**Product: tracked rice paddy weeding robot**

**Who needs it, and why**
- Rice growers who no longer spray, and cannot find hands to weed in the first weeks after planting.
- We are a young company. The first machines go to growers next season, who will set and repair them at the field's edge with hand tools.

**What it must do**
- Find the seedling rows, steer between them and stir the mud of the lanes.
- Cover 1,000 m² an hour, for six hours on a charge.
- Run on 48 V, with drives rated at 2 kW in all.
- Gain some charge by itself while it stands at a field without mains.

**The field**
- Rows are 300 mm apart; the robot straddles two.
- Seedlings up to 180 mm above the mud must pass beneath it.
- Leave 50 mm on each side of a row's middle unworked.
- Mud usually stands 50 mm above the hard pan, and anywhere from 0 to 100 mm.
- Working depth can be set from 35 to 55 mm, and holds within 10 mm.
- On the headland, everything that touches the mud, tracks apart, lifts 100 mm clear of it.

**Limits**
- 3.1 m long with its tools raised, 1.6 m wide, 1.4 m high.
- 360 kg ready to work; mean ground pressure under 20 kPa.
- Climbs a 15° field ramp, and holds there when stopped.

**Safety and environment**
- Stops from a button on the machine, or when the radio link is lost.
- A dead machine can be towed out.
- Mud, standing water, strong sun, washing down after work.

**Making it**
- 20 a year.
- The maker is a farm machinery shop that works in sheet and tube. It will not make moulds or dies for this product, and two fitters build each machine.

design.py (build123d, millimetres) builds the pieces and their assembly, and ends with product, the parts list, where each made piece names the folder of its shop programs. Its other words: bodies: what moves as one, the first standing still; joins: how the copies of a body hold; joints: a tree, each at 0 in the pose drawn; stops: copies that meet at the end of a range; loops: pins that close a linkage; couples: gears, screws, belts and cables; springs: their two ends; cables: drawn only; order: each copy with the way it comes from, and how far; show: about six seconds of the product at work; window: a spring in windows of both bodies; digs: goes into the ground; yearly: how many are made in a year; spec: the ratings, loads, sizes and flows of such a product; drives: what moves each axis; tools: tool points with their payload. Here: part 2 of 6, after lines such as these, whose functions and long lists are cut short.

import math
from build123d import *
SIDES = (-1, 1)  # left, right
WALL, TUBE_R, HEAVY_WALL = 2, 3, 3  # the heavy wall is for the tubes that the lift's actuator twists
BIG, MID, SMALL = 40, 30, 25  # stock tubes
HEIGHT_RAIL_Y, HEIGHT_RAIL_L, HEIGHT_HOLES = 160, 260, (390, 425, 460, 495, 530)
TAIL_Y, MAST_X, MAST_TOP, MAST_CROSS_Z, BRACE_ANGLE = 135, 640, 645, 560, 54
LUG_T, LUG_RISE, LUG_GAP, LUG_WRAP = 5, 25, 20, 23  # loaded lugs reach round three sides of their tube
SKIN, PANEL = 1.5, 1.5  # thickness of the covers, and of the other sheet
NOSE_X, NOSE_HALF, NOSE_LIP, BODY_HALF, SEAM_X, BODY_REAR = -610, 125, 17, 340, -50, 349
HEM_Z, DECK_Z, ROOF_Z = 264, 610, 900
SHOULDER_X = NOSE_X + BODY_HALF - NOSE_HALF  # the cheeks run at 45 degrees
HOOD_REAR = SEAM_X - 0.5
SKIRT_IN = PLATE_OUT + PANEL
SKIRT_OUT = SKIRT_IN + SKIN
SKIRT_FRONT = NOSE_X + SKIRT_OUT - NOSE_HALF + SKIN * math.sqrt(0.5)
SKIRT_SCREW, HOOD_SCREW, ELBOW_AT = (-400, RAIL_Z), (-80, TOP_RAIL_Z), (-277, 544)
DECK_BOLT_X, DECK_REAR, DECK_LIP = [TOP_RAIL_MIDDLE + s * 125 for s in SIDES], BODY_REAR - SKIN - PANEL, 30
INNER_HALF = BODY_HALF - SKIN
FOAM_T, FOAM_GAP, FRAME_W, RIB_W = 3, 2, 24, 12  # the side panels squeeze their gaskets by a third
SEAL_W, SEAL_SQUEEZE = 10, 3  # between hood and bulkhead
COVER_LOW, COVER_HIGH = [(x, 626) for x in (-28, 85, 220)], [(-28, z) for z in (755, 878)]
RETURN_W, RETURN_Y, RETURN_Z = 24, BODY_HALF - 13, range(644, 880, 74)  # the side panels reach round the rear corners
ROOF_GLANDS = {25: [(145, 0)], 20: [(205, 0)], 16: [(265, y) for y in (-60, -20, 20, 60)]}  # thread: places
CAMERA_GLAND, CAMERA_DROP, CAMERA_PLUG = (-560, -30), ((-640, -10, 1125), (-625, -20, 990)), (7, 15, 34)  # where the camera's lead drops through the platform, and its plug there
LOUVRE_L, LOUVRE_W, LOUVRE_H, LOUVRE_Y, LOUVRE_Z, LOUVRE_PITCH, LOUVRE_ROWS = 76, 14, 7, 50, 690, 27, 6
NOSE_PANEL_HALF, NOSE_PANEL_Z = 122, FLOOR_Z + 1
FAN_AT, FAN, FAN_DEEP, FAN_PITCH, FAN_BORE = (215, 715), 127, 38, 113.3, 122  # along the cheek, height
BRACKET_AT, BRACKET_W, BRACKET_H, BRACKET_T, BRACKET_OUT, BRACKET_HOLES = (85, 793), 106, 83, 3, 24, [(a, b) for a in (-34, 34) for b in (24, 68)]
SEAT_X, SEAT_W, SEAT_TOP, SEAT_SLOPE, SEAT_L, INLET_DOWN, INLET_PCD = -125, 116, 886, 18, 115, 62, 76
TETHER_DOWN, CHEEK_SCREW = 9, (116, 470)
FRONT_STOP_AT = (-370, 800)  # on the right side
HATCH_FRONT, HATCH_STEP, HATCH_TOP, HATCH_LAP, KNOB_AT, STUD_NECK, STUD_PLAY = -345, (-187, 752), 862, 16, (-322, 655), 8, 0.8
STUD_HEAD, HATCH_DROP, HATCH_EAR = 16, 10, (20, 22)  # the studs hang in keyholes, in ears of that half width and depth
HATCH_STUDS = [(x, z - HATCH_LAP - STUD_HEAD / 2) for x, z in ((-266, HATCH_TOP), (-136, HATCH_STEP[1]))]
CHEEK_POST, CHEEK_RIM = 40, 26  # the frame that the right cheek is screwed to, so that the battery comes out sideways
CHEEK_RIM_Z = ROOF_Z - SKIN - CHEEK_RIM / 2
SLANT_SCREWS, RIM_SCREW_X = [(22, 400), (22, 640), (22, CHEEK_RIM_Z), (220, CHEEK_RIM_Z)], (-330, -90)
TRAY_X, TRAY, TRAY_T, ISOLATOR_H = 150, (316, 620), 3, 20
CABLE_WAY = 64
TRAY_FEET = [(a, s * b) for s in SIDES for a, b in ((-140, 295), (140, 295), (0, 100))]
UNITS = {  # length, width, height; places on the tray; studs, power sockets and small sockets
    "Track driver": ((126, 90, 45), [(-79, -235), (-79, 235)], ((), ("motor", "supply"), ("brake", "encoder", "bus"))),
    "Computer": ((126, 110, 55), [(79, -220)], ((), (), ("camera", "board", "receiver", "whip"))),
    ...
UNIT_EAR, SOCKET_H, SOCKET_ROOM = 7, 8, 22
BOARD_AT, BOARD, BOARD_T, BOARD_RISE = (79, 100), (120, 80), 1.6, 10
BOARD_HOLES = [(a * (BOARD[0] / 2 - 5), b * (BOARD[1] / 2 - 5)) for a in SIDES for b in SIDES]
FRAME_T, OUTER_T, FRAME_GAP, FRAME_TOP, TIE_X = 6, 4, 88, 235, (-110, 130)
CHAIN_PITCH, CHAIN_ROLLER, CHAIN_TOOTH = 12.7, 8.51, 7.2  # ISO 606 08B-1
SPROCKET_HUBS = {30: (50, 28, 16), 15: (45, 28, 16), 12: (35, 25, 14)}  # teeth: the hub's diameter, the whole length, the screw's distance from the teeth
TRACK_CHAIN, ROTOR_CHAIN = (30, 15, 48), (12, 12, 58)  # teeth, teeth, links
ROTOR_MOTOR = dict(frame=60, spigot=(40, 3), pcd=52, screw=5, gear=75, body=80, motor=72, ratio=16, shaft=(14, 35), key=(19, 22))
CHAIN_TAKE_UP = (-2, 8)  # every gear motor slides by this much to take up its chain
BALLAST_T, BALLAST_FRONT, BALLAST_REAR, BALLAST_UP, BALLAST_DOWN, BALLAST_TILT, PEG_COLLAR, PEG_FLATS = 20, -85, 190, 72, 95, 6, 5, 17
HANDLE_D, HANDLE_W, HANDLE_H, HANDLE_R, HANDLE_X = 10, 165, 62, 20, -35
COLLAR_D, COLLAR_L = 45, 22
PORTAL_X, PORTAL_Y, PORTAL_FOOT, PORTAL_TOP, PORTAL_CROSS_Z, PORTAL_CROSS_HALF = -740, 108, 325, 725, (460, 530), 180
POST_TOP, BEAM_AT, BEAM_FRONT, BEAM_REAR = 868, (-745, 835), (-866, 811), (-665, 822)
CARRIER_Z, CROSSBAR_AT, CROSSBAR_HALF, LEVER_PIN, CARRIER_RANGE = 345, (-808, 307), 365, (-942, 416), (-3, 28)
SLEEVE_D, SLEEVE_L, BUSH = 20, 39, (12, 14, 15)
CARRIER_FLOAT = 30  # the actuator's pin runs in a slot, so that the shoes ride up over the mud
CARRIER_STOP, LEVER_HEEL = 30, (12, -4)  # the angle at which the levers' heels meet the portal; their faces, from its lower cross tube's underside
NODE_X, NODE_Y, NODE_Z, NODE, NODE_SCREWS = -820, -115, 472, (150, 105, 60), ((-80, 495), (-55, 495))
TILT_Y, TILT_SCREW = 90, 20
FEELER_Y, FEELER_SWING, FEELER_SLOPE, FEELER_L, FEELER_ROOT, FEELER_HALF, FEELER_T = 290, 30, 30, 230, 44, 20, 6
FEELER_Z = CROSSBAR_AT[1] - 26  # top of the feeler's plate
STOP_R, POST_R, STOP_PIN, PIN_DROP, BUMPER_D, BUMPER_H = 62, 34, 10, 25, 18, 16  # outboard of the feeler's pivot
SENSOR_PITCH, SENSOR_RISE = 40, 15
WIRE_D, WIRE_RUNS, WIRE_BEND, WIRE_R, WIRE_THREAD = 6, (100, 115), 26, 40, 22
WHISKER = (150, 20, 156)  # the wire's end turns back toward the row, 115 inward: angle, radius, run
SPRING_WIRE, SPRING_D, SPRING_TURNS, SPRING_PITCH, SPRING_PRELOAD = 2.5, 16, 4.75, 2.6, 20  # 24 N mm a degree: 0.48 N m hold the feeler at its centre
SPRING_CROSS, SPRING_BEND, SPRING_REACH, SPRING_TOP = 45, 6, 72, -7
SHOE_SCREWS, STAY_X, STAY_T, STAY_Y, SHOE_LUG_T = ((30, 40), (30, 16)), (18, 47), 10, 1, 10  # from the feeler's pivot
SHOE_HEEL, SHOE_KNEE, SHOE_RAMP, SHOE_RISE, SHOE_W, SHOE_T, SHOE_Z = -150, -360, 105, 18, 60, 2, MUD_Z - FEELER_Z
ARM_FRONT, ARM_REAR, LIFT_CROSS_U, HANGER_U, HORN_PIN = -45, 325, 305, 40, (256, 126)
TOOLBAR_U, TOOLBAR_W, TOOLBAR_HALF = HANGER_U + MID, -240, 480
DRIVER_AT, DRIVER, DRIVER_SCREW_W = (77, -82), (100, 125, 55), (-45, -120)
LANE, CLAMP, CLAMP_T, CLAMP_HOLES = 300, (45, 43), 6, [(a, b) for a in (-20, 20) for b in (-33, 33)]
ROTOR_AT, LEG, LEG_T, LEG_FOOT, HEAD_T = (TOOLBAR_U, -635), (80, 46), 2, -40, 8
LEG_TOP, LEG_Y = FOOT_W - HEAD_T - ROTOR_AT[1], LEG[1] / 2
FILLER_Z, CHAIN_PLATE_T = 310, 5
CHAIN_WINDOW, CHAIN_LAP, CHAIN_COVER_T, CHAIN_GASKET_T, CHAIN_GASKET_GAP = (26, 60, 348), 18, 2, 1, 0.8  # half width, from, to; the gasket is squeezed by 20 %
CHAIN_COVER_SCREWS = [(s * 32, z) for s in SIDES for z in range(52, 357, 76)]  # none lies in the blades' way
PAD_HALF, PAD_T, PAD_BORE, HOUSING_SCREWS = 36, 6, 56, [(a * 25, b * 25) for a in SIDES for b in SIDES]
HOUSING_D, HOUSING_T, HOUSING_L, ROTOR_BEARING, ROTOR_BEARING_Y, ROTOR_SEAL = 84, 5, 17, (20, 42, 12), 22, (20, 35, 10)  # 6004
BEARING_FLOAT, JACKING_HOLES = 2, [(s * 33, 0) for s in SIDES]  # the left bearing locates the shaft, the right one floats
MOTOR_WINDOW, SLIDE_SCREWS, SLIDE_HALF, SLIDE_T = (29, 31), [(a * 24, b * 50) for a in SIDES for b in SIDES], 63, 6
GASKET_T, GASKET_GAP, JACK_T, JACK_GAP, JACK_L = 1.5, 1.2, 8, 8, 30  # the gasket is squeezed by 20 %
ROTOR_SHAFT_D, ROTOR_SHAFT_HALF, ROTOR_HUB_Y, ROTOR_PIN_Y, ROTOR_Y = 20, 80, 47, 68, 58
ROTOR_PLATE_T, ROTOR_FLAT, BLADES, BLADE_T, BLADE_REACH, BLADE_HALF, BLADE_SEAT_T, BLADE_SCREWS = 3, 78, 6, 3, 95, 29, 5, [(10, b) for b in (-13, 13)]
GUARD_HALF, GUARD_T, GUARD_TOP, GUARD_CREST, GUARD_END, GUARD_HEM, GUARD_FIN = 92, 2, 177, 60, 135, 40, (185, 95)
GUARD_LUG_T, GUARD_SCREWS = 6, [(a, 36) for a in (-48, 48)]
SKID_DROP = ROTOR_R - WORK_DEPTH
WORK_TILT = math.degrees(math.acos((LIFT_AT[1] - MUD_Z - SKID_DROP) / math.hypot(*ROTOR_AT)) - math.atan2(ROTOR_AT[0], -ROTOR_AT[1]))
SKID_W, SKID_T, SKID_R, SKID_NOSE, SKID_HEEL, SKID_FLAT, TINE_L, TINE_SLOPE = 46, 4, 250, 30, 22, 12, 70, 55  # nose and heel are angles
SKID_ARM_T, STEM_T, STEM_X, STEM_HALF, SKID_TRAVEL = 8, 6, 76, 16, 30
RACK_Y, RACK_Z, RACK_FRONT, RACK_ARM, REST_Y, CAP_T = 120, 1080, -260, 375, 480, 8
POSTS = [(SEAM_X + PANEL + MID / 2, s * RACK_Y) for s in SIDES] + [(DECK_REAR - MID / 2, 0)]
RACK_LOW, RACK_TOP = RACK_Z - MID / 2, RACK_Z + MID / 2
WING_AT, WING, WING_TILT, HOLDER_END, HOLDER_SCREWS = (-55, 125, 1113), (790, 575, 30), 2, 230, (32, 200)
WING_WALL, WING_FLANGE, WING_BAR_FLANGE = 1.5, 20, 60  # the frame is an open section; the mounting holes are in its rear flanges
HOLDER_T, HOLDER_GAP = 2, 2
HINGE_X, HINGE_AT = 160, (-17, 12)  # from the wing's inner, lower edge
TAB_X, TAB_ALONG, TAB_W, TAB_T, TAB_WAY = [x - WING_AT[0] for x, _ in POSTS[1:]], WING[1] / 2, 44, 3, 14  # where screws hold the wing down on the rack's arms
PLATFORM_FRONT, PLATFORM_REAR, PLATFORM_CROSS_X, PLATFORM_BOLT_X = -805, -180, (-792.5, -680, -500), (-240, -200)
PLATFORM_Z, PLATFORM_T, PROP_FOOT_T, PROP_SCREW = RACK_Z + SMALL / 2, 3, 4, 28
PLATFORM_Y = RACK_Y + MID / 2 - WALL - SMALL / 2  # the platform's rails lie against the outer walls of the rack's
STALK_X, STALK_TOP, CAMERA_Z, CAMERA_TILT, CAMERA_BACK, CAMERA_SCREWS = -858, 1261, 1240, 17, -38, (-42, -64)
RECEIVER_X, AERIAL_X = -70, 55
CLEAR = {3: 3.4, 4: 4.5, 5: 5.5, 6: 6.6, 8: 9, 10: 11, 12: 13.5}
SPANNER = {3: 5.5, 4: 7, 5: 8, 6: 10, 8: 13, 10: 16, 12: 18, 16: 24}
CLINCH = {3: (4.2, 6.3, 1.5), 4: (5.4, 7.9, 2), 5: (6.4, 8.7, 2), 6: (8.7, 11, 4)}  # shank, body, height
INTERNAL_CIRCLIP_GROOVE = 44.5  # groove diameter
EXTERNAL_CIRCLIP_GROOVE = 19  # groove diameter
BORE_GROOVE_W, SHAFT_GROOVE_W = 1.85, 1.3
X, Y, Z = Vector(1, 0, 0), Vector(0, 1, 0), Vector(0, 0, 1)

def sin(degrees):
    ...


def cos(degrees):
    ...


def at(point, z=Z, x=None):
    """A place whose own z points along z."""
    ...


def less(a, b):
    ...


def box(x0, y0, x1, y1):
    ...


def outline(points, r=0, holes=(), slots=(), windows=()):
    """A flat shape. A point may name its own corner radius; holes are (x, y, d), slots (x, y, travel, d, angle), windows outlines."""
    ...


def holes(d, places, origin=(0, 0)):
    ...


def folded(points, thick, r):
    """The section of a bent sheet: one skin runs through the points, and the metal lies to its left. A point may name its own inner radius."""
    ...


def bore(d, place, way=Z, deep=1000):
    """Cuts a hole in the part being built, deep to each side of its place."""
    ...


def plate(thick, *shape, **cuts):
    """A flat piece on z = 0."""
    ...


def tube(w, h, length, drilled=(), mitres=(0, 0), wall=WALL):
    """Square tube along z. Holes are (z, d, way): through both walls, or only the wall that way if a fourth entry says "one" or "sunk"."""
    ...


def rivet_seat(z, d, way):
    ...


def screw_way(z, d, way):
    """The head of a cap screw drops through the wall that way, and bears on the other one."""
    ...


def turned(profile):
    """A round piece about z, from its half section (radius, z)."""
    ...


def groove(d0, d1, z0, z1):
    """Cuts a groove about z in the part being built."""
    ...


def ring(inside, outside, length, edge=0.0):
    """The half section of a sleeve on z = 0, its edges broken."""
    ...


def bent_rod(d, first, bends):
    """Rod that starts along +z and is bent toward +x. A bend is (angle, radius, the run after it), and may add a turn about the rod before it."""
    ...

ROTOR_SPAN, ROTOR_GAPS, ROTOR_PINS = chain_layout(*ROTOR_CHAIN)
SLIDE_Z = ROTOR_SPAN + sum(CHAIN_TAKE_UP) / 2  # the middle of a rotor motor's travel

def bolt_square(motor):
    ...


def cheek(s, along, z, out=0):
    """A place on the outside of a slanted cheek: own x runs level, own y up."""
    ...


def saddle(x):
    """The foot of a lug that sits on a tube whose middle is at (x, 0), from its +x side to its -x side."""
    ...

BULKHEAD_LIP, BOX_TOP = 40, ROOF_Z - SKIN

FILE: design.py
def make_panel_gasket():
    opening = box(SEAM_X + BULKHEAD_LIP - 4, DECK_Z + DECK_LIP - 2, DECK_REAR - FRAME_W + 6, BOX_TOP - FRAME_W + 8)
    return plate(FOAM_T, box(SEAM_X + 4, DECK_Z + 4, DECK_REAR - 3, BOX_TOP - 1.5), 3, holes=holes(CLEAR[5], COVER_LOW + COVER_HIGH), windows=[opening])


def make_panel_rib():
    """Keeps the panel's upper edge, which has no screws, on its gasket"""
    return plate(PANEL, [(0, 0), (DECK_REAR - FRAME_W - 6, 0), (DECK_REAR - FRAME_W - 16, RIB_W), (10, RIB_W)])


SEAL_FOOT = DECK_Z + DECK_LIP + 1


def make_hood_seal():
    y, z = INNER_HALF - SEAL_W, BOX_TOP - SEAL_W
    return plate(SEAL_W, [(-y, z, 3), (-y, SEAL_FOOT), (-INNER_HALF, SEAL_FOOT), (-INNER_HALF, BOX_TOP), (INNER_HALF, BOX_TOP), (INNER_HALF, z)])


def make_cheek_seal():
    """Comes off with the right cheek."""
    return plate(SEAL_W, box(INNER_HALF - SEAL_W, SEAL_FOOT, INNER_HALF, BOX_TOP - SEAL_W))


def make_rack_post():
    return tube(MID, MID, RACK_LOW - CAP_T - DECK_Z - PANEL)


def make_post_cap():
    return plate(CAP_T, box(-MID / 2, -MID / 2, MID / 2, MID / 2), TUBE_R, holes=[(0, 0, 8)])


def make_rear_roof():
    with BuildPart() as part:
        extrude(outline(box(SEAM_X, -BODY_HALF, BODY_REAR, BODY_HALF), 3, holes=[(x, y, d + 0.3) for d, places in ROOF_GLANDS.items() for x, y in places]), SKIN, dir=Z)
        for x, y in POSTS:
            half = MID / 2 + 0.15
            extrude(outline(box(x - half - 5 * (x < 0), y - half, x + half, y + half)), SKIN, dir=Z, mode=Mode.SUBTRACT)
    return part.part


def side_panel(s):
    """Comes off sideways, to the fuses, drivers and board."""
    line = [(SEAM_X + 0.5, s * BODY_HALF), (BODY_REAR, s * BODY_HALF), (BODY_REAR, s * (BODY_HALF - RETURN_W))]
    with BuildPart() as part:
        extrude(Plane.XY.offset(DECK_Z) * folded(line[::-s], SKIN, SKIN), ROOF_Z - SKIN - 0.5 - DECK_Z, dir=Z)
        for x, z in COVER_LOW + COVER_HIGH:
            bore(CLEAR[5], (x, s * BODY_HALF, z), Y, 5)
        for z in RETURN_Z:
            bore(CLEAR[5], (BODY_REAR, s * RETURN_Y, z), X, 5)
    return part.part


def make_left_panel():
    return side_panel(-1)


def make_right_panel():
    return side_panel(1)


def cheek_sheet(s):
    """Front lip, slanted face and upper side, bent from one sheet."""
    line = [(NOSE_X, s * (NOSE_HALF - NOSE_LIP)), (NOSE_X, s * NOSE_HALF), (SHOULDER_X, s * BODY_HALF), (HOOD_REAR, s * BODY_HALF)]
    with BuildPart() as part:
        extrude(Plane.XY.offset(HEM_Z) * folded(line[::-s], SKIN, 3), ROOF_Z - SKIN - HEM_Z, dir=Z)
        with Locations(cheek(s, (SKIRT_OUT - NOSE_HALF) * math.sqrt(2) + 400, DECK_Z - 200)):
            Box(800, 400, 600, mode=Mode.SUBTRACT)  # room for the track
        (x, z), front, rear, low, top = less(HATCH_STEP, (HATCH_LAP, HATCH_LAP)), HATCH_FRONT + HATCH_LAP, SEAM_X - 20, DECK_Z + 20, HATCH_TOP - HATCH_LAP
        first, second = ([(a + e * HATCH_EAR[0], edge - HATCH_EAR[1] * down) for e, down in ((1, 0), (1, 1), (-1, 1), (-1, 0))] for (a, _), edge in zip(HATCH_STUDS, (top, z)))
        opening = [(front + 29, low), (rear, low), (rear, z), *second, (x, z), (x, top), *first, (front, top), (front, low + 50), (front + 29, low + 50)]
        extrude(Plane.XZ.offset(-s * BODY_HALF) * outline(opening, 8), 5, both=True, mode=Mode.SUBTRACT)
        with BuildSketch(Plane.XZ.offset(-s * BODY_HALF)):
            with Locations(*[(a, b + HATCH_DROP) for a, b in HATCH_STUDS]):
                Circle(STUD_HEAD / 2 + 0.5)
            with Locations(*[(a, b + HATCH_DROP / 2 + 0.2) for a, b in HATCH_STUDS]):
                SlotCenterToCenter(HATCH_DROP, STUD_NECK + 0.4, rotation=90)
        extrude(amount=5, both=True, mode=Mode.SUBTRACT)
        bore(CLINCH[6][0], (KNOB_AT[0], s * BODY_HALF, KNOB_AT[1]), Y, 5)
        places = [(CLINCH[5][0], BRACKET_AT[0] + a, BRACKET_AT[1] + b) for a, b in BRACKET_HOLES]
        if s < 0:
            places += [(FAN_BORE, *FAN_AT), (CLINCH[5][0], *CHEEK_SCREW)] + [(CLEAR[4], FAN_AT[0] + a * FAN_PITCH / 2, FAN_AT[1] + b * FAN_PITCH / 2) for a in SIDES for b in SIDES]
            bore(64, (SEAT_X, -BODY_HALF, SEAT_TOP - INLET_DOWN - 4), Y, 5)
            bore(12, (SEAT_X, -BODY_HALF, SEAT_TOP - TETHER_DOWN), Y, 5)
        else:
            places += [(CLEAR[5], *where) for where in SLANT_SCREWS]
            bore(22.3, (FRONT_STOP_AT[0], BODY_HALF, FRONT_STOP_AT[1]), Y, 5)
            for x in RIM_SCREW_X:
                bore(CLEAR[5], (x, BODY_HALF, CHEEK_RIM_Z), Y, 5)
        for d, along, z in places:
            with Locations(cheek(s, along, z)):
                Cylinder(d / 2, 10, mode=Mode.SUBTRACT)
    return part.part


def make_left_cheek():
    return cheek_sheet(-1)


def make_right_cheek():
    return cheek_sheet(1)


CHEEK_SEATS = [cheek(1, *where) for where in SLANT_SCREWS] + [at((x, BODY_HALF, CHEEK_RIM_Z), Y) for x in RIM_SCREW_X]


def make_cheek_frame():
    """Welded behind the nose panel and under the roof, it lies against the inside of the right cheek."""
    x, inset = NOSE_X + 2 * SKIN, NOSE_X - NOSE_HALF + SKIN * math.sqrt(2)
    line = [(x, NOSE_HALF - NOSE_LIP - 3), (x, x - inset), (inset + INNER_HALF, INNER_HALF), (SEAM_X - SEAL_W, INNER_HALF)]
    with BuildPart() as part:
        extrude(Plane.XY.offset(NOSE_PANEL_Z) * folded(line[::-1], PANEL, 3), BOX_TOP - NOSE_PANEL_Z, dir=Z)
        extrude(Plane(cheek(1, CHEEK_POST, BOX_TOP - CHEEK_RIM)) * outline(box(-800, -800, 0, 0), 10), 400, both=True, mode=Mode.SUBTRACT)
        with Locations(*CHEEK_SEATS):
            Cylinder(CLINCH[5][0] / 2, 10, mode=Mode.SUBTRACT)
    return part.part


def make_side_hatch():
    (x, z), rear, low = HATCH_STEP, SEAM_X - 4, DECK_Z + 4
    return plate(SKIN, [(HATCH_FRONT, low), (rear, low), (rear, z), (x, z), (x, HATCH_TOP), (HATCH_FRONT, HATCH_TOP)], 3, holes=[(*KNOB_AT, CLEAR[6])])


HATCH_STUD = [(0, 0), (STUD_NECK / 2, 0), (STUD_NECK / 2, SKIN + STUD_PLAY), (STUD_HEAD / 2 - 0.5, SKIN + STUD_PLAY), (STUD_HEAD / 2, SKIN + STUD_PLAY + 0.5), (STUD_HEAD / 2, 5), (0, 5)]


def make_hatch_stud():
    return turned(HATCH_STUD)  # the hatch hangs on two of them until it is lifted


LOUVRES = [(s * LOUVRE_Y, LOUVRE_Z + k * LOUVRE_PITCH - NOSE_PANEL_Z) for s in SIDES for k in range(LOUVRE_ROWS)]
NOSE_PANEL_H = ROOF_Z - SKIN - NOSE_PANEL_Z


def louvre():
    """The form of the louvre tool: open toward -y, falling to its other three sides."""
    l, w, h = LOUVRE_L / 2, LOUVRE_W / 2, LOUVRE_H
    with BuildPart() as part:
        extrude(Plane.YZ * outline([(-w, 0), (w, 0), (-w, h)]), l, both=True)
        extrude(Plane.XZ * outline([(-l, 0), (l, 0), (l - h, h), (h - l, h)]), w, both=True, mode=Mode.INTERSECT)
    return part.part


def make_nose_panel():
    form = louvre()
    with BuildPart() as part:
        extrude(outline(box(-NOSE_PANEL_HALF, 0, NOSE_PANEL_HALF, NOSE_PANEL_H)), SKIN, dir=Z)
        with Locations(*[(x, y, SKIN) for x, y in LOUVRES]):
            add(form)
        with Locations(*LOUVRES):
            add(form, mode=Mode.SUBTRACT)
    return part.part


def make_front_roof():
    half = [(NOSE_X, NOSE_HALF, 4.5), (SHOULDER_X, BODY_HALF, 4.5), (HOOD_REAR, BODY_HALF, 0)]
    cuts = holes(CLINCH[5][0], [(PLATFORM_CROSS_X[2] + s * PROP_SCREW, 0) for s in SIDES]) + [(*CAMERA_GLAND, 16.3)]
    return plate(SKIN, half + [(x, -y, r) for x, y, r in half[::-1]], holes=cuts)


def make_skirt():
    shape = [(SKIRT_FRONT, HEM_Z, 0), (-373, HEM_Z), (-373, 310), (-264, 318), (HOOD_REAR, 503), (HOOD_REAR, DECK_Z, 0), (SKIRT_FRONT, DECK_Z, 0)]
    return plate(SKIN, shape, 3, holes=[(*SKIRT_SCREW, CLEAR[6]), (*HOOD_SCREW, CLEAR[5]), (*ELBOW_AT, 16.3)])


def make_shelf():
    inset = NOSE_X - NOSE_HALF + SKIN * math.sqrt(2)
    return plate(SKIN, [(inset + SKIRT_IN, SKIRT_IN), (HOOD_REAR, SKIRT_IN), (HOOD_REAR, INNER_HALF), (inset + INNER_HALF, INNER_HALF, 3)])


SEAT_BACK = SEAT_L * sin(SEAT_SLOPE) / cos(SEAT_SLOPE)
INLET_SCREWS = [(a * INLET_PCD / 2 * math.sqrt(0.5), b * INLET_PCD / 2 * math.sqrt(0.5)) for a in SIDES for b in SIDES]
SEAT_SCREWS = [(x, y - INLET_DOWN) for x, y in INLET_SCREWS] + [(0, -TETHER_DOWN)]  # the last one is for the tether of the inlet's cap


def make_inlet_seat():
    """Own z = 0 is the back of the slanted face; its upper edge lies on the x axis."""
    with BuildPart() as part:
        section = folded([(-SEAT_L, -SEAT_BACK), (-SEAT_L, 0), (0, 0)], PANEL, 2)
        extrude(Plane.YZ * section, SEAT_W / 2, both=True)
        bore(50, (0, -INLET_DOWN, 0))
        for x, y in SEAT_SCREWS:
            bore(CLINCH[4][0], (x, y, 0))
    return part.part


def make_seat_gusset():
    return plate(PANEL, [(-6, 0), (-SEAT_L, 0, 2), (-SEAT_L, -SEAT_BACK), (-6, -6 * SEAT_BACK / SEAT_L)])


def make_cover_pad():
    return plate(1, box(-10, -13, 10, 13), 1)


def make_aerial_bracket():
    half = BRACKET_W / 2
    with BuildPart() as part:
        extrude(Plane.YZ * folded([(0, 46), (0, 0), (BRACKET_H, 0)], BRACKET_T, BRACKET_T), half, both=True)
        for s in SIDES:
            extrude(Plane.XZ * outline([(s * half, 16), (s * half, 46), (s * 16, 46)]), 5, both=True, mode=Mode.SUBTRACT)
        for x, y in BRACKET_HOLES:
            bore(CLEAR[5], (x, y, 0), Z, 5)
        bore(16.3, (0, 0, BRACKET_OUT), Y, 5)
    return part.part


def unit_screws(name):
    (length, _, _), places, _ = UNITS[name]
    return [(x + s * (length / 2 + UNIT_EAR), y) for x, y in places for s in SIDES]


def unit_sockets(name):
    """In rows that leave room for the fingers, from the unit's middle."""
    (length, width, _), _, kinds = UNITS[name]
    names = [n for kind in kinds for n in kind]
    rows = math.ceil(len(names) / (length // SOCKET_ROOM))
    row = math.ceil(len(names) / rows)
    return {n: ((k % row - (row - 1) / 2) * length / (row + 0.5), (k // row - (rows - 1) / 2) * width / rows) for k, n in enumerate(names)}


def make_electronics_tray():
    nuts = holes(CLINCH[4][0], [p for name in UNITS for p in unit_screws(name)]) + holes(CLINCH[3][0], BOARD_HOLES, (-BOARD_AT[0], -BOARD_AT[1]))
    return plate(TRAY_T, box(-TRAY[0] / 2, -TRAY[1] / 2, TRAY[0] / 2, TRAY[1] / 2), 6, holes=[(0, 0, CABLE_WAY)] + holes(CLEAR[6], TRAY_FEET) + nuts)


def make_control_board():
    return plate(BOARD_T, box(-BOARD[0] / 2, -BOARD[1] / 2, BOARD[0] / 2, BOARD[1] / 2), holes=holes(3.2, BOARD_HOLES))


# ---------------------------------------------------------------- ballast and front carrier


def make_ballast_plate():
    shape = [(BALLAST_FRONT, -BALLAST_DOWN), (BALLAST_REAR, -BALLAST_DOWN), (BALLAST_REAR, BALLAST_UP), (BALLAST_FRONT, BALLAST_UP)]
    with BuildPart() as part:
        extrude(outline(shape, 12, holes=[(50, 36, 20)]), BALLAST_T, dir=Z)
        with BuildSketch():
            Circle(10.5)
            Rectangle(PEG_FLATS + 0.6, 30, mode=Mode.INTERSECT)
        extrude(amount=BALLAST_T, mode=Mode.SUBTRACT)
    return part.part


HANDLE = (HANDLE_H - HANDLE_R, [(90, HANDLE_R, HANDLE_W - 2 * HANDLE_R), (90, HANDLE_R, HANDLE_H - HANDLE_R)])


def make_ballast_handle():
    return bent_rod(HANDLE_D, *HANDLE)


COLLAR = [(11, 0), (COLLAR_D / 2 - 0.5, 0), (COLLAR_D / 2, 0.5), (COLLAR_D / 2, COLLAR_L - 2), (COLLAR_D / 2 - 2, COLLAR_L), (8.25, COLLAR_L), (8.25, COLLAR_L - 4), (10.5, COLLAR_L - 4), (10.5, 0.5)]


def make_ballast_collar():
    return turned(COLLAR)  # reaches over the peg's flats, so that the nut clamps one plate as well as two


def make_portal_upright():
    return tube(MID, MID, PORTAL_TOP - PORTAL_FOOT, [(CARRIER_Z - PORTAL_FOOT, SLEEVE_D + 0.1, Y)])


def make_portal_head():
    return tube(MID, MID, 2 * PORTAL_Y + MID)


def make_portal_cross():
    return tube(BIG, BIG, 2 * PORTAL_CROSS_HALF, [hole for s in SIDES for hole in screw_way(PORTAL_CROSS_HALF + s * HEIGHT_RAIL_Y, 8, -X)])


def make_portal_post():
    return tube(BIG, LUG_GAP, POST_TOP - PORTAL_TOP - MID, [(BEAM_AT[1] - PORTAL_TOP - MID, 10.2, Y)])


SLEEVE = ring(BUSH[1], SLEEVE_D, SLEEVE_L, 0.5)


def make_pivot_sleeve():
    return turned(SLEEVE)  # 14 H7 for two wrapped bushes; the reamer goes through once more after welding


def make_carrier_beam():
    (fx, fz), (rx, rz) = less(BEAM_FRONT, BEAM_AT), less(BEAM_REAR, BEAM_AT)
    shape = [(fx - 15, fz - 15), (0, -22, 40), (rx + 15, rz - 15), (rx + 15, rz + 12), (0, 22, 40), (fx - 15, fz + 11)]
    return plate(LUG_T, shape, 10, holes=holes(10.3, [(0, 0), (fx, fz), (rx, rz)]))


def make_node_bracket():
    side = -PORTAL_Y - MID / 2 - 3
    with BuildPart() as part:
        extrude(folded([(NODE_X, -42), (NODE_X, side), (PORTAL_X + 8, side)], 3, 3), 40, both=True)
        for y, z in NODE_SCREWS:
            bore(CLEAR[5], (NODE_X, y, z - NODE_Z), X, 5)
    return part.part


def make_crossbar():
    cuts = [hole for s in SIDES for e in SIDES for hole in rivet_seat(CROSSBAR_HALF + s * TILT_Y + e * TILT_SCREW, 5, -X)]
    for y in (CROSSBAR_HALF - FEELER_Y, CROSSBAR_HALF + FEELER_Y):
        cuts += [(y, SLEEVE_D + 0.1, Y)] + [hole for s in SIDES for hole in rivet_seat(y + s * SENSOR_PITCH / 2, 4, -Y)]
    return tube(MID, MID, 2 * CROSSBAR_HALF, cuts + [(CROSSBAR_HALF + s * (FEELER_Y + STOP_R), STOP_PIN + 0.1, Y) for s in SIDES])


BAR_X, BAR_Z = less(CROSSBAR_AT, (PORTAL_X, CARRIER_Z))  # the crossbar, from the carrier's pivot


def make_carrier_ear():
    x, z = BAR_X + MID / 2, BAR_Z + MID / 2
    return plate(LUG_T, [(x, z - 27), (x, z), (x - 27, z), (-12, 18, 15), (18, 18, 15), (18, -16, 15)], holes=[(0, 0, 12.3)])


def make_carrier_lever():
    """Its heel is the carrier's upper stop: it bears the nose's weight when the raised shoes run onto a bund"""
    px, pz = less(LEVER_PIN, (PORTAL_X, CARRIER_Z))
    low = pz - CARRIER_FLOAT - 14
    foot = [(x, BAR_Z + z, *r) for x, z, *r in saddle(BAR_X)]
    heel = [Vector(MID / 2, PORTAL_CROSS_Z[0] - BIG / 2 - CARRIER_Z + z).rotate(Axis.Z, CARRIER_STOP) for z in LEVER_HEEL]
    shape = [*foot, (BAR_X - 13, pz - 19, 25), (px + 14, pz - 15, 10), (px + 14, low, 12), (px - 14, low, 12), (px - 14, pz + 14, 12), (BAR_X, pz + 17, 25), *[(p.X, p.Y, 3) for p in heel]]
    return plate(LUG_T, shape, slots=[(px, pz - CARRIER_FLOAT / 2, CARRIER_FLOAT, 10.3, 90)])


def make_shoe_lug():
    return plate(SHOE_LUG_T, [(MID / 2, 3), (45, 3, 6), (45, 53, 6), (MID / 2, 53)], holes=holes(CLEAR[8], SHOE_SCREWS))


def make_shoe_stay():
    """It leans forward to let the ballast pass; its foot runs along the shoe and up the ramp, as a keel."""
    (front, rear), z, knee = STAY_X, SHOE_Z + SHOE_T, SHOE_KNEE + SHOE_T * math.tan(math.radians(SHOE_RISE / 2))
    x, rise = knee - 70 * cos(SHOE_RISE), 70 * sin(SHOE_RISE)
    keel = [(SHOE_HEEL - 5, z), (knee, z, 4), (x, z + rise), (x + 2, z + rise + 6, 2), (knee, z + 11, 40), (SHOE_HEEL - 15, z + 20, 60)]
    return plate(STAY_T, [(front, 53, 4), (rear, 53, 4), (rear, 0, 50), (rear - 11, -142, 50), *keel, (front - 9, -124, 25), (front, -30, 50)], holes=holes(8, SHOE_SCREWS))


def make_feeler_shoe():
    with BuildPart() as part:
        extrude(Plane.XZ * folded([(-SHOE_RAMP * cos(SHOE_RISE), SHOE_RAMP * sin(SHOE_RISE)), (0, 0), (SHOE_HEEL - SHOE_KNEE, 0)], SHOE_T, 4), SHOE_W / 2, both=True)
    return part.part


def make_feeler_plate():
    """Two horns on its outboard side, +y, meet the bumper at the ends of the swing."""
    def horn(e, r, aside):
        return e * (r * sin(FEELER_SWING) + aside * cos(FEELER_SWING)), r * cos(FEELER_SWING) - aside * sin(FEELER_SWING)

    h, face = FEELER_HALF, BUMPER_D / 2
    rear, front = ([horn(e, STOP_R + 7, face + 10), horn(e, STOP_R + 7, face), horn(e, STOP_R - 12, face), (e * 14, STOP_R - 14)] for e in (1, -1))
    return plate(FEELER_T, [(10, -8), (10, 16), *rear, *front[::-1], (-34, h), (-76, h), (-76, -h), (-6, -h)], 3, holes=[(0, 0, 12.2), (0, POST_R, STOP_PIN + 0.2)])


PIN_TOP = CROSSBAR_AT[1] + MID / 2 + SENSOR_RISE - 1 - FEELER_Z
CLIP_Z, CLIP_GROOVE, FEELER_WASHER = CROSSBAR_AT[1] + SLEEVE_L / 2 + 2.5 - FEELER_Z, 1.2, 2.5
SPRING_H = SPRING_TURNS * SPRING_PITCH + SPRING_WIRE
LOW_CLIP_Z = math.floor(SPRING_TOP - SPRING_H) - FEELER_WASHER - CLIP_GROOVE
PIN_FOOT = math.floor(LOW_CLIP_Z - 3)
FEELER_PIN = [(0, PIN_FOOT), (5.3, PIN_FOOT), (6, PIN_FOOT + 0.7), (6, LOW_CLIP_Z), (4.5, LOW_CLIP_Z), (4.5, LOW_CLIP_Z + CLIP_GROOVE), (6, LOW_CLIP_Z + CLIP_GROOVE), (6, 0), (10, 0), (10, 6),
              (5.98, 6), (5.98, CLIP_Z), (4.5, CLIP_Z), (4.5, CLIP_Z + CLIP_GROOVE), (5.98, CLIP_Z + CLIP_GROOVE), (5.98, PIN_TOP - 0.7), (5.28, PIN_TOP), (3.05, PIN_TOP), (3.05, PIN_TOP - 3), (0, PIN_TOP - 3)]


def make_feeler_pin():
    return turned(FEELER_PIN)  # grooves for DIN 6799 clips of 9; the pocket takes a diametral magnet, so the pin is of non-magnetic steel


def make_spring_post():
    return turned(box(0, 0, STOP_PIN / 2, PIN_DROP))


def make_stop_pin():
    return turned(box(0, 0, STOP_PIN / 2, PIN_DROP + CROSSBAR_AT[1] + MID / 2 - FEELER_Z))


def make_feeler_bar():
    return tube(SMALL, SMALL, FEELER_L, mitres=(FEELER_SLOPE - 90, 0))


def make_feeler_cap():
    return plate(FRAME_T, box(-SMALL / 2, -SMALL / 2, SMALL / 2, SMALL / 2), TUBE_R, holes=[(0, 0, 6)])


def wire_bends(s):
    return WIRE_RUNS[0], [(WIRE_BEND, WIRE_R, WIRE_RUNS[1]), (*WHISKER, -90 * s)]


def make_left_feeler_wire():
    return bent_rod(WIRE_D, *wire_bends(-1))  # M6 at its start; in a crash it bends first, and is unscrewed and changed


def make_right_feeler_wire():
    return bent_rod(WIRE_D, *wire_bends(1))


SPRING_LEG_Y = (STOP_PIN + SPRING_WIRE) / 2
SPRING_SLANT = ((SPRING_D / 2 + SPRING_BEND) * cos(SPRING_CROSS) + SPRING_LEG_Y - SPRING_BEND) / sin(SPRING_CROSS)
SPRING_LEG = SPRING_REACH - (SPRING_D / 2 + SPRING_BEND) * sin(SPRING_CROSS) - SPRING_SLANT * cos(SPRING_CROSS)
SPRING_TIPS = [(SPRING_REACH, s * SPRING_LEG_Y, (SPRING_H + s * SPRING_TURNS * SPRING_PITCH) / 2) for s in (1, -1)]


def make_feeler_spring():
    """A scissor spring: its legs cross, and pinch the feeler's post and the fixed stop pin between them."""
    with BuildPart() as part:
        with Locations((0, 0, -0.05)):
            add(turned(ring(SPRING_D - SPRING_WIRE - 0.1, SPRING_D + SPRING_WIRE + 0.1, SPRING_H + 0.1)))
        with Locations(*[at(tip, -X, (0, -tip[1], 0)) for tip in SPRING_TIPS]):
            add(bent_rod(SPRING_WIRE, SPRING_LEG, [(SPRING_CROSS, SPRING_BEND, SPRING_SLANT)]))
    return part.part


# ---------------------------------------------------------------- lift frame and weeder


def make_lift_arm():
    return tube(MID, MID, ARM_REAR - ARM_FRONT, [(-ARM_FRONT, SLEEVE_D + 0.1, X)], wall=HEAVY_WALL)


def make_lift_cross():
    return tube(MID, MID, 2 * TAIL_Y - MID, wall=HEAVY_WALL)


def make_hanger():
    return tube(MID, MID, -TOOLBAR_W, [hole for w in DRIVER_SCREW_W for hole in screw_way(w - TOOLBAR_W + MID / 2, 5, Y)])


def make_hanger_gusset():
    return plate(LUG_T, [(6, 0), (80, 0), (80, -6), (6, -80), (0, -80), (0, -6)])


def make_lift_horn():
    (u, w), foot = HORN_PIN, LIFT_CROSS_U
    return plate(LUG_T, [*saddle(foot), (foot - 19, 78, 45), (u - 20, w - 6, 11), (u - 6, w + 20, 11), (foot + 15, 95, 70)], holes=[(u, w, 10.3)])


def make_tool_bar():
    return tube(MID, MID, 2 * TOOLBAR_HALF)


def make_clamp_plate():
    return plate(CLAMP_T, box(-CLAMP[0], -CLAMP[1], *CLAMP), 5, holes=holes(CLEAR[8], CLAMP_HOLES))


def make_leg_head():
    return plate(HEAD_T, box(-CLAMP[0], -CLAMP[1], *CLAMP), 5, holes=holes(8, CLAMP_HOLES))


def motor_window(z=0):
    return box(-MOTOR_WINDOW[0], z - MOTOR_WINDOW[1], MOTOR_WINDOW[0], z + MOTOR_WINDOW[1])


def make_weeder_leg():
    x, rim = LEG[0] / 2, CHAIN_PLATE_T - LEG_Y
    with BuildPart() as part:
        extrude(Plane.XY.offset(LEG_FOOT) * folded([(x, rim), (x, LEG_Y), (-x, LEG_Y), (-x, rim)], LEG_T, 2), LEG_TOP - LEG_FOOT, dir=Z)
        bore(PAD_BORE + 1, (0, 0, 0), Y)
        bore(CLEAR[8], (-x, 0, FILLER_Z), X, 5)
        extrude(Plane.XZ * outline(motor_window(SLIDE_Z), 6), LEG_Y, dir=Y, mode=Mode.SUBTRACT)
    return part.part


CHAIN_PLATE_HALF = (LEG[0] - LEG_T) / 2
CHAIN_OPENING = box(-CHAIN_WINDOW[0], CHAIN_WINDOW[1], CHAIN_WINDOW[0], CHAIN_WINDOW[2])
CHAIN_COVER = box(-CHAIN_PLATE_HALF, CHAIN_WINDOW[1] - CHAIN_LAP, CHAIN_PLATE_HALF, CHAIN_WINDOW[2] + CHAIN_LAP)
CHAIN_COVER_Y = LEG_Y + CHAIN_GASKET_GAP + CHAIN_COVER_T


def make_chain_plate():
    """The frame on the leg's open side. Through it the chain is fed round its sprockets and closed, and its slack is felt."""
    return plate(CHAIN_PLATE_T, box(-CHAIN_PLATE_HALF, LEG_FOOT, CHAIN_PLATE_HALF, LEG_TOP), holes=[(0, 0, PAD_BORE + 1)] + holes(5, CHAIN_COVER_SCREWS), windows=[CHAIN_OPENING])


def make_chain_gasket():
    return plate(CHAIN_GASKET_T, CHAIN_COVER, 6, holes=holes(CLEAR[5], CHAIN_COVER_SCREWS), windows=[CHAIN_OPENING])


def make_chain_cover():
    return plate(CHAIN_COVER_T, CHAIN_COVER, 6, holes=holes(CLEAR[5], CHAIN_COVER_SCREWS))


def make_leg_foot():
    return plate(LEG_T, box(-CHAIN_PLATE_HALF, LEG_T / 2 - LEG_Y, CHAIN_PLATE_HALF, LEG_Y - LEG_T / 2), 3)


def make_filler_boss():
    return plate(PAD_T, box(-10, -10, 10, 10), 4, holes=[(0, 0, 8)])


def make_bearing_pad(stock=0):
    """Both pads are faced, and bored H8 in line, on the welded leg."""
    return plate(PAD_T + stock, box(-PAD_HALF, -PAD_HALF, PAD_HALF, PAD_HALF), 10, holes=[(0, 0, PAD_BORE)] + holes(5, HOUSING_SCREWS))


BEARING_BACK = ROTOR_BEARING_Y - LEG_Y - PAD_T  # a bearing's inner face, from its housing's flange
BORE_GROOVE = (BEARING_BACK - BORE_GROOVE_W, BEARING_BACK)


def housing_profile(fixed):
    pilot, seal, boss = PAD_BORE / 2 - 0.02, ROTOR_SEAL[1] / 2, ROTOR_BEARING[1] / 2 + 3
    fit, lead, room = (-0.012, 6, 0) if fixed else (0.012, BEARING_FLOAT, BEARING_FLOAT)
    seat, inner, shoulder = (ROTOR_BEARING[1] + fit) / 2, BEARING_BACK - lead, BEARING_BACK + ROTOR_BEARING[2] + room
    return [(seat + 0.5, inner), (pilot - 1, inner), (pilot, inner + 1), (pilot, 0), (HOUSING_D / 2, 0), (HOUSING_D / 2, HOUSING_T), (boss, HOUSING_T), (boss, HOUSING_L - 1), (boss - 1, HOUSING_L),
            (seal + 0.5, HOUSING_L), (seal, HOUSING_L - 1), (seal, shoulder), (seat, shoulder), (seat, inner + 1)]


def housing(fixed):
    """Its pilot and the seats of the 6004 bearing and of the 20 x 35 x 10 cassette seal (H8) are turned in one chucking. Two M5 screws jack it off its sealant."""
    with BuildPart() as part:
        add(turned(housing_profile(fixed)))
        if fixed:
            groove(ROTOR_BEARING[1] - 1, INTERNAL_CIRCLIP_GROOVE, *BORE_GROOVE)
        for d, places in ((CLEAR[5], HOUSING_SCREWS), (5, JACKING_HOLES)):
            for x, y in places:
                bore(d, (x, y, 0))
    return part.part

def make_bearing_housing():
    return housing(fixed=True)  # M7; shoulder and circlip hold the outer ring


def make_floating_housing():
    return housing(fixed=False)  # H7; the outer ring slides to wherever the leg's width puts it


SLIDE = box(-PAD_HALF, -SLIDE_HALF, PAD_HALF, SLIDE_HALF)


def make_drive_pad():
    return plate(PAD_T, SLIDE, 6, holes=holes(6, SLIDE_SCREWS), windows=[motor_window()])


def make_case_gasket():
    return plate(GASKET_T, SLIDE, 6, holes=holes(CLEAR[6], SLIDE_SCREWS), windows=[motor_window()])


def make_motor_plate():
    """Slides up to take up the chain, by 2.2 % of its length. Its screws lie outside the case."""
    slack, tight = CHAIN_TAKE_UP
    return plate(SLIDE_T, SLIDE, 6, holes=[(0, 0, ROTOR_MOTOR["spigot"][0] + 0.3)] + holes(CLEAR[5], bolt_square(ROTOR_MOTOR)),
                 slots=[(x, z, tight - slack, CLEAR[6], 90) for x, z in SLIDE_SCREWS])


JACK_OUT = PAD_T + GASKET_GAP + SLIDE_T / 2
MOTOR_FACE, JACK_Z = LEG_Y + JACK_OUT + SLIDE_T / 2, ROTOR_SPAN - SLIDE_HALF - JACK_GAP - JACK_T


def make_jack_lug():
    return plate(JACK_T, [(-10, 0), (10, 0), (10, JACK_OUT + 8, 4), (-10, JACK_OUT + 8, 4)], holes=[(0, JACK_OUT, 6)])


def make_guard_lug():
    """One on the leg's front and one on its back; each takes a screw of both half hoods."""
    x, y = GUARD_SCREWS[1]
    return plate(GUARD_LUG_T, [(LEG[0] / 2, -y - 9), (x + 9, -y - 9, 5), (x + 9, y + 9, 5), (LEG[0] / 2, y + 9)], holes=holes(6, [(x, s * y) for s in SIDES]))


GUARD_KNEE = GUARD_TOP + GUARD_CREST - GUARD_END  # the slopes fall at 45 degrees
GUARD = [(GUARD_END, GUARD_HEM), (GUARD_END, GUARD_KNEE), (GUARD_CREST, GUARD_TOP), (-GUARD_CREST, GUARD_TOP), (-GUARD_END, GUARD_KNEE), (-GUARD_END, GUARD_HEM)]


def make_mud_guard():
    """One half of a hood: it goes on from the side, and its notch lies round the leg."""
    with BuildPart() as part:
        extrude(Plane.XZ.offset(-0.25) * folded(GUARD, GUARD_T, 4), GUARD_HALF - 0.25, dir=Y)
        extrude(outline(box(-LEG[0] / 2 - 1, -10, LEG[0] / 2 + 1, CHAIN_COVER_Y + 1)), GUARD_TOP, dir=Z, mode=Mode.SUBTRACT)
        for x, y in GUARD_SCREWS:
            bore(CLEAR[6], (x, y, GUARD_TOP), Z, 5)
    return part.part


def make_guard_cheek():
    """Keeps the leaves out of the rotor and the mud off the row; it runs out to a point at the rear."""
    return plate(GUARD_T, [(110, GUARD_TOP + GUARD_CREST - 110), *GUARD[2:], (-70, -10, 15), (110, -10, 15), (*GUARD_FIN, 3)], 6)


SKID_PIN = (STEM_X * cos(WORK_TILT), -STEM_X * sin(WORK_TILT))  # at work, both of a skid's bolts lie level with the rotor's axis


def make_skid_arm():
    """A short ear, on the leg's front and on its back."""
    (x, z), root = SKID_PIN, LEG[0] / 2
    return plate(SKID_ARM_T, [(root, LEG_FOOT), (x + 13, LEG_FOOT, 12), (x + 13, z + 12, 12), (root, 4)], holes=[(x, z, CLEAR[8])])


def make_skid_stem():
    """Its slot sets the depth, 30 to 60. Two carry each skid, and bear 500 N from the side."""
    top = SKID_DROP + SKID_TRAVEL / 2 + 12
    with BuildPart() as part:
        with BuildSketch():
            add(outline([(STEM_X - STEM_HALF, 0), (STEM_X + STEM_HALF, 0), (STEM_X + STEM_HALF, top, 8), (STEM_X - STEM_HALF, top, 8)], slots=[(STEM_X, SKID_DROP, SKID_TRAVEL, CLEAR[8], 90)]))
            with Locations((0, SKID_R)):
                Circle(SKID_R - SKID_T, mode=Mode.INTERSECT)
        extrude(amount=STEM_T)
    return part.part


def make_depth_skid():
    """Runs between the rotor's halves, and lifts the weeder over high ground. Behind its heel three tines work that strip."""
    centre, middle = Vector(0, SKID_R), (SKID_HEEL - SKID_NOSE) / 2
    nose, heel = (centre + Vector(e * SKID_FLAT, -SKID_R).rotate(Axis.Z, e * a) for e, a in zip(SIDES, (SKID_NOSE, SKID_HEEL)))
    corner = centre + Vector(0, -SKID_R / cos(SKID_HEEL - middle)).rotate(Axis.Z, middle)
    tip = heel + Vector(TINE_L, 0).rotate(Axis.Z, -TINE_SLOPE)
    with BuildPart() as part:
        extrude(Plane.XZ * folded([(nose.X, nose.Y), (corner.X, corner.Y, SKID_R - SKID_T), (heel.X, heel.Y), (tip.X, tip.Y)], SKID_T, SKID_T), SKID_W / 2, both=True)
        with BuildSketch(Plane((tip.X, 0, tip.Y), x_dir=(-cos(TINE_SLOPE), 0, sin(TINE_SLOPE)), z_dir=(sin(TINE_SLOPE), 0, cos(TINE_SLOPE)))):
            with GridLocations(1, 18, 1, 2):
                SlotOverall(TINE_L + 14, 8)
        extrude(amount=2 * SKID_T, both=True, mode=Mode.SUBTRACT)
    return part.part


def rotor_shaft_profile():
    """Its ends are relieved, so that bearings and seals slide up to their seats."""
    r, end, seat = ROTOR_SHAFT_D / 2, ROTOR_SHAFT_HALF, ROTOR_HUB_Y
    half = [(r, seat), (r - 0.1, seat + 1), (r - 0.1, end - 3), (r - 1.3, end), (0, end)]
    return [(a, -b) for a, b in half[::-1]] + half


SMALL_HUB = SPROCKET_HUBS[ROTOR_CHAIN[0]]
ROTOR_CHAIN_Y = (SMALL_HUB[1] - CHAIN_TOOTH) / 2  # the lower sprocket lies in the middle of the leg
SPROCKET_PIN_Y = ROTOR_CHAIN_Y - SMALL_HUB[2]
ROTOR_SPACER = ring(ROTOR_SHAFT_D + 0.2, 26, ROTOR_BEARING_Y - SMALL_HUB[1] / 2, 0.3)
SHAFT_CLIP_Y = ROTOR_BEARING_Y + ROTOR_BEARING[2]
SHAFT_GROOVES = [(s * SHAFT_CLIP_Y, s * (SHAFT_CLIP_Y + SHAFT_GROOVE_W)) for s in SIDES]


def make_rotor_shaft():
    with BuildPart() as part:
        add(turned(rotor_shaft_profile()))  # 20 k6 for the bearings
        for span in SHAFT_GROOVES:
            groove(EXTERNAL_CIRCLIP_GROOVE, ROTOR_SHAFT_D + 1, *span)
        for z in (-ROTOR_PIN_Y, SPROCKET_PIN_Y, ROTOR_PIN_Y):
            bore(6, (0, 0, z), X)  # ISO 8752 spring pins of 6
    return part.part


def make_rotor_spacer():
    return turned(ROTOR_SPACER)


PIPE = (26.9, 3.2)  # DN20


def make_rotor_hub():
    with BuildPart() as part:
        add(turned(ring(PIPE[0] - 2 * PIPE[1], PIPE[0], ROTOR_SHAFT_HALF - ROTOR_HUB_Y)))
        bore(6, (0, 0, ROTOR_PIN_Y - ROTOR_HUB_Y), X)
    return part.part


def make_rotor_plate():
    with BuildPart() as part:
        with BuildSketch() as star:
            RegularPolygon(ROTOR_FLAT - BLADE_SEAT_T, BLADES, major_radius=False, rotation=30)
            fillet(star.vertices(), 10)
            with PolarLocations(0, 3):
                add(outline([(24, -14), (40, -44), (61, -32), (61, 32), (40, 44), (24, 14)], 5), mode=Mode.SUBTRACT)
            Circle(PIPE[0] / 2 + 0.15, mode=Mode.SUBTRACT)
        extrude(amount=ROTOR_PLATE_T)
    return part.part


def make_blade_seat():
    return plate(BLADE_SEAT_T, box(0, -21, 20, 21), holes=holes(5, BLADE_SCREWS))


def make_rotor_blade():
    """At the motor's peak one tooth alone takes 230 N, 710 MPa at its root. The hub's pin is driven through a gap between the teeth."""
    teeth = [p for y in (-20, 0, 20) for p in ((26, y - 7.5, 2), (BLADE_REACH, y - 3.5, 2), (BLADE_REACH, y + 3.5, 2), (26, y + 7.5, 2))]
    return plate(BLADE_T, [(0, -BLADE_HALF), *teeth[1:-1], (0, BLADE_HALF)], 2, holes=holes(CLEAR[5], BLADE_SCREWS))


# ---------------------------------------------------------------- rack, wing holders and sensor platform


def make_rack_rail():
    return tube(MID, MID, POSTS[2][0] + MID / 2 - RACK_FRONT, screw_way(POSTS[0][0] - RACK_FRONT, 8, Y) + [(x - RACK_FRONT, CLEAR[6], X) for x in PLATFORM_BOLT_X])


def make_rack_cross():
    return tube(MID, MID, 2 * RACK_Y - MID, screw_way(RACK_Y - MID / 2, 8, -Y))


TAB_Y, TAB_Z = WING_AT[1] + TAB_ALONG * cos(WING_TILT), WING_AT[2] + TAB_ALONG * sin(WING_TILT)


def make_rack_arm():
    """The tab's screw and its key go up through it."""
    way = TAB_Y + (TAB_Z - RACK_Z) * math.tan(math.radians(WING_TILT))
    return tube(MID, MID, RACK_ARM, screw_way(REST_Y - RACK_Y - MID / 2, 6, -Y) + [(round(way) - RACK_Y - MID / 2, TAB_WAY, Y)])


HINGE_Y = WING_AT[1] + HINGE_AT[0] * cos(WING_TILT) - HINGE_AT[1] * sin(WING_TILT)
HINGE_Z = WING_AT[2] + HINGE_AT[0] * sin(WING_TILT) + HINGE_AT[1] * cos(WING_TILT)


def make_rack_lug():
    foot = RACK_TOP - HINGE_Z
    return plate(LUG_T, [(-2, foot), (25, foot), (25, foot + 8), (13, foot + 13), (13, 13, 8), (-13, 13, 10), (-13, -12, 10)], holes=[(0, 0, CLEAR[8])])


def make_wing_tab():
    """A bridge on the rack's arm; its top slopes with the wing."""
    half, foot = TAB_W / 2, RACK_TOP - TAB_Z
    rise = half * math.tan(math.radians(WING_TILT))
    with BuildPart() as part:
        extrude(Plane.YZ * folded([(half, foot), (half, rise), (-half, -rise), (-half, foot)], TAB_T, TAB_T), MID / 2 - TUBE_R, both=True)
        bore(CLEAR[6], (0, 0, 0), (0, -sin(WING_TILT), cos(WING_TILT)), 5)
    return part.part


def make_aerial_plate():
    return plate(3, box(RECEIVER_X - 28, -45, AERIAL_X + 22, 45), 8, holes=[(RECEIVER_X, 0, 16.3), (AERIAL_X, 0, 16.3)])


HOLDER_HALF, HOLDER_MIDDLE = WING[0] / 2 + HOLDER_GAP + HOLDER_T, sum(HOLDER_SCREWS) / 2


def make_holder_back():
    with BuildPart() as part:
        extrude(Plane.YZ * folded([(-PANEL, 36), (-PANEL, -PANEL - HOLDER_T), (26, -PANEL - HOLDER_T)], PANEL, 2), HOLDER_HALF, both=True)
    return part.part


def make_holder_end():
    """An angle; the panel's rear flange is bolted on its foot. Its holes are symmetric, so it serves both ends."""
    line = [(WING[0] / 2 - WING_FLANGE, -HOLDER_T), (HOLDER_HALF, -HOLDER_T), (HOLDER_HALF, 34)]
    with BuildPart() as part:
        extrude(Plane.XZ * folded(line, HOLDER_T, HOLDER_GAP), HOLDER_END / 2 - 1, both=True)
        for y in HOLDER_SCREWS:
            bore(CLEAR[6], (TAB_X[1], y - HOLDER_MIDDLE, 0))
    return part.part


def make_holder_fin():
    top = WING[2]
    return plate(3, [(0, top), (170, top), (170, top + 4), (90, top + 32, 4), (0, top + 6)], holes=[(90, top + 20, 8)])


def make_holder_lug():
    back = -HINGE_AT[0] - PANEL
    return plate(LUG_T, [(back, -12), (back, 14), (-13, 14, 10), (-13, -12, 10)], holes=[(0, 0, CLEAR[8])])


def make_platform_rail():
    return tube(SMALL, SMALL, PLATFORM_REAR - PLATFORM_FRONT, [hole for x in PLATFORM_BOLT_X for hole in rivet_seat(x - PLATFORM_FRONT, 6, X)])


def make_platform_cross():
    return tube(SMALL, SMALL, 2 * PLATFORM_Y - SMALL)


def make_platform_prop():
    return tube(SMALL, SMALL, RACK_Z - SMALL / 2 - ROOF_Z - PROP_FOOT_T)


def make_prop_foot():
    return plate(PROP_FOOT_T, box(-38, -16, 38, 16), 5, holes=holes(CLEAR[5], [(s * PROP_SCREW, 0) for s in SIDES]))


def make_platform_plate():
    return plate(PLATFORM_T, box(-880, -RACK_Y, -715, RACK_Y), 4, holes=[(STALK_X, 0, CLEAR[8])])


STALK_FOOT = PLATFORM_Z + PLATFORM_T + CAP_T


def make_camera_stalk():
    return tube(MID, MID, STALK_TOP - STALK_FOOT, [(CAMERA_Z - STALK_FOOT, CLEAR[8], Y)])


def make_camera_yoke():
    web = CAMERA_BACK + 8
    with BuildPart() as part:
        with BuildSketch(Plane.XZ):
            Circle(28)
            add(outline([(CAMERA_BACK, -76), (web, -76), (-8, -24), (0, 20), (CAMERA_BACK, 16)], 3))
        extrude(amount=MID / 2 + 8, both=True)
        extrude(Plane.XZ * outline(box(web, -80, 30, 30)), MID / 2, both=True, mode=Mode.SUBTRACT)
        bore(CLEAR[8], (0, 0, 0), Y)
        for z in CAMERA_SCREWS:
            bore(CLEAR[4], (CAMERA_BACK, 0, z), X, 9)
    return part.part


# ---------------------------------------------------------------- bought parts


def hexagon(across, high, base=0):
    """Adds a hexagon to the part being built."""
    with Locations((0, 0, base)):
        add(plate(high, [(across / math.sqrt(3) * cos(a), across / math.sqrt(3) * sin(a)) for a in range(0, 360, 60)]))


def drum(d, z0, z1, mode=Mode.ADD):
    """Adds a cylinder about z to the part being built."""
    with Locations((0, 0, (z0 + z1) / 2)):
        Cylinder(d / 2, abs(z1 - z0), mode=mode)


def socket(across, top, deep):
    corner = across / math.sqrt(3)
    extrude(Plane.XY.offset(top) * outline([(corner * cos(a), corner * sin(a)) for a in range(0, 360, 60)]), deep, dir=-Z, mode=Mode.SUBTRACT)


def make_hex_bolt(d, length):
    with BuildPart() as part:
        hexagon(SPANNER[d], {6: 4, 8: 5.3, 10: 6.4, 12: 7.5}[d])
        drum(d, -length, 0)
    return part.part


def make_cap_screw(d, length):
    with BuildPart() as part:
        drum({3: 5.5, 4: 7, 5: 8.5, 6: 10, 8: 13}[d], 0, d)
        drum(d, -length, 0)
        socket({3: 2.5, 4: 3, 5: 4, 6: 5, 8: 6}[d], d, 0.55 * d)
    return part.part
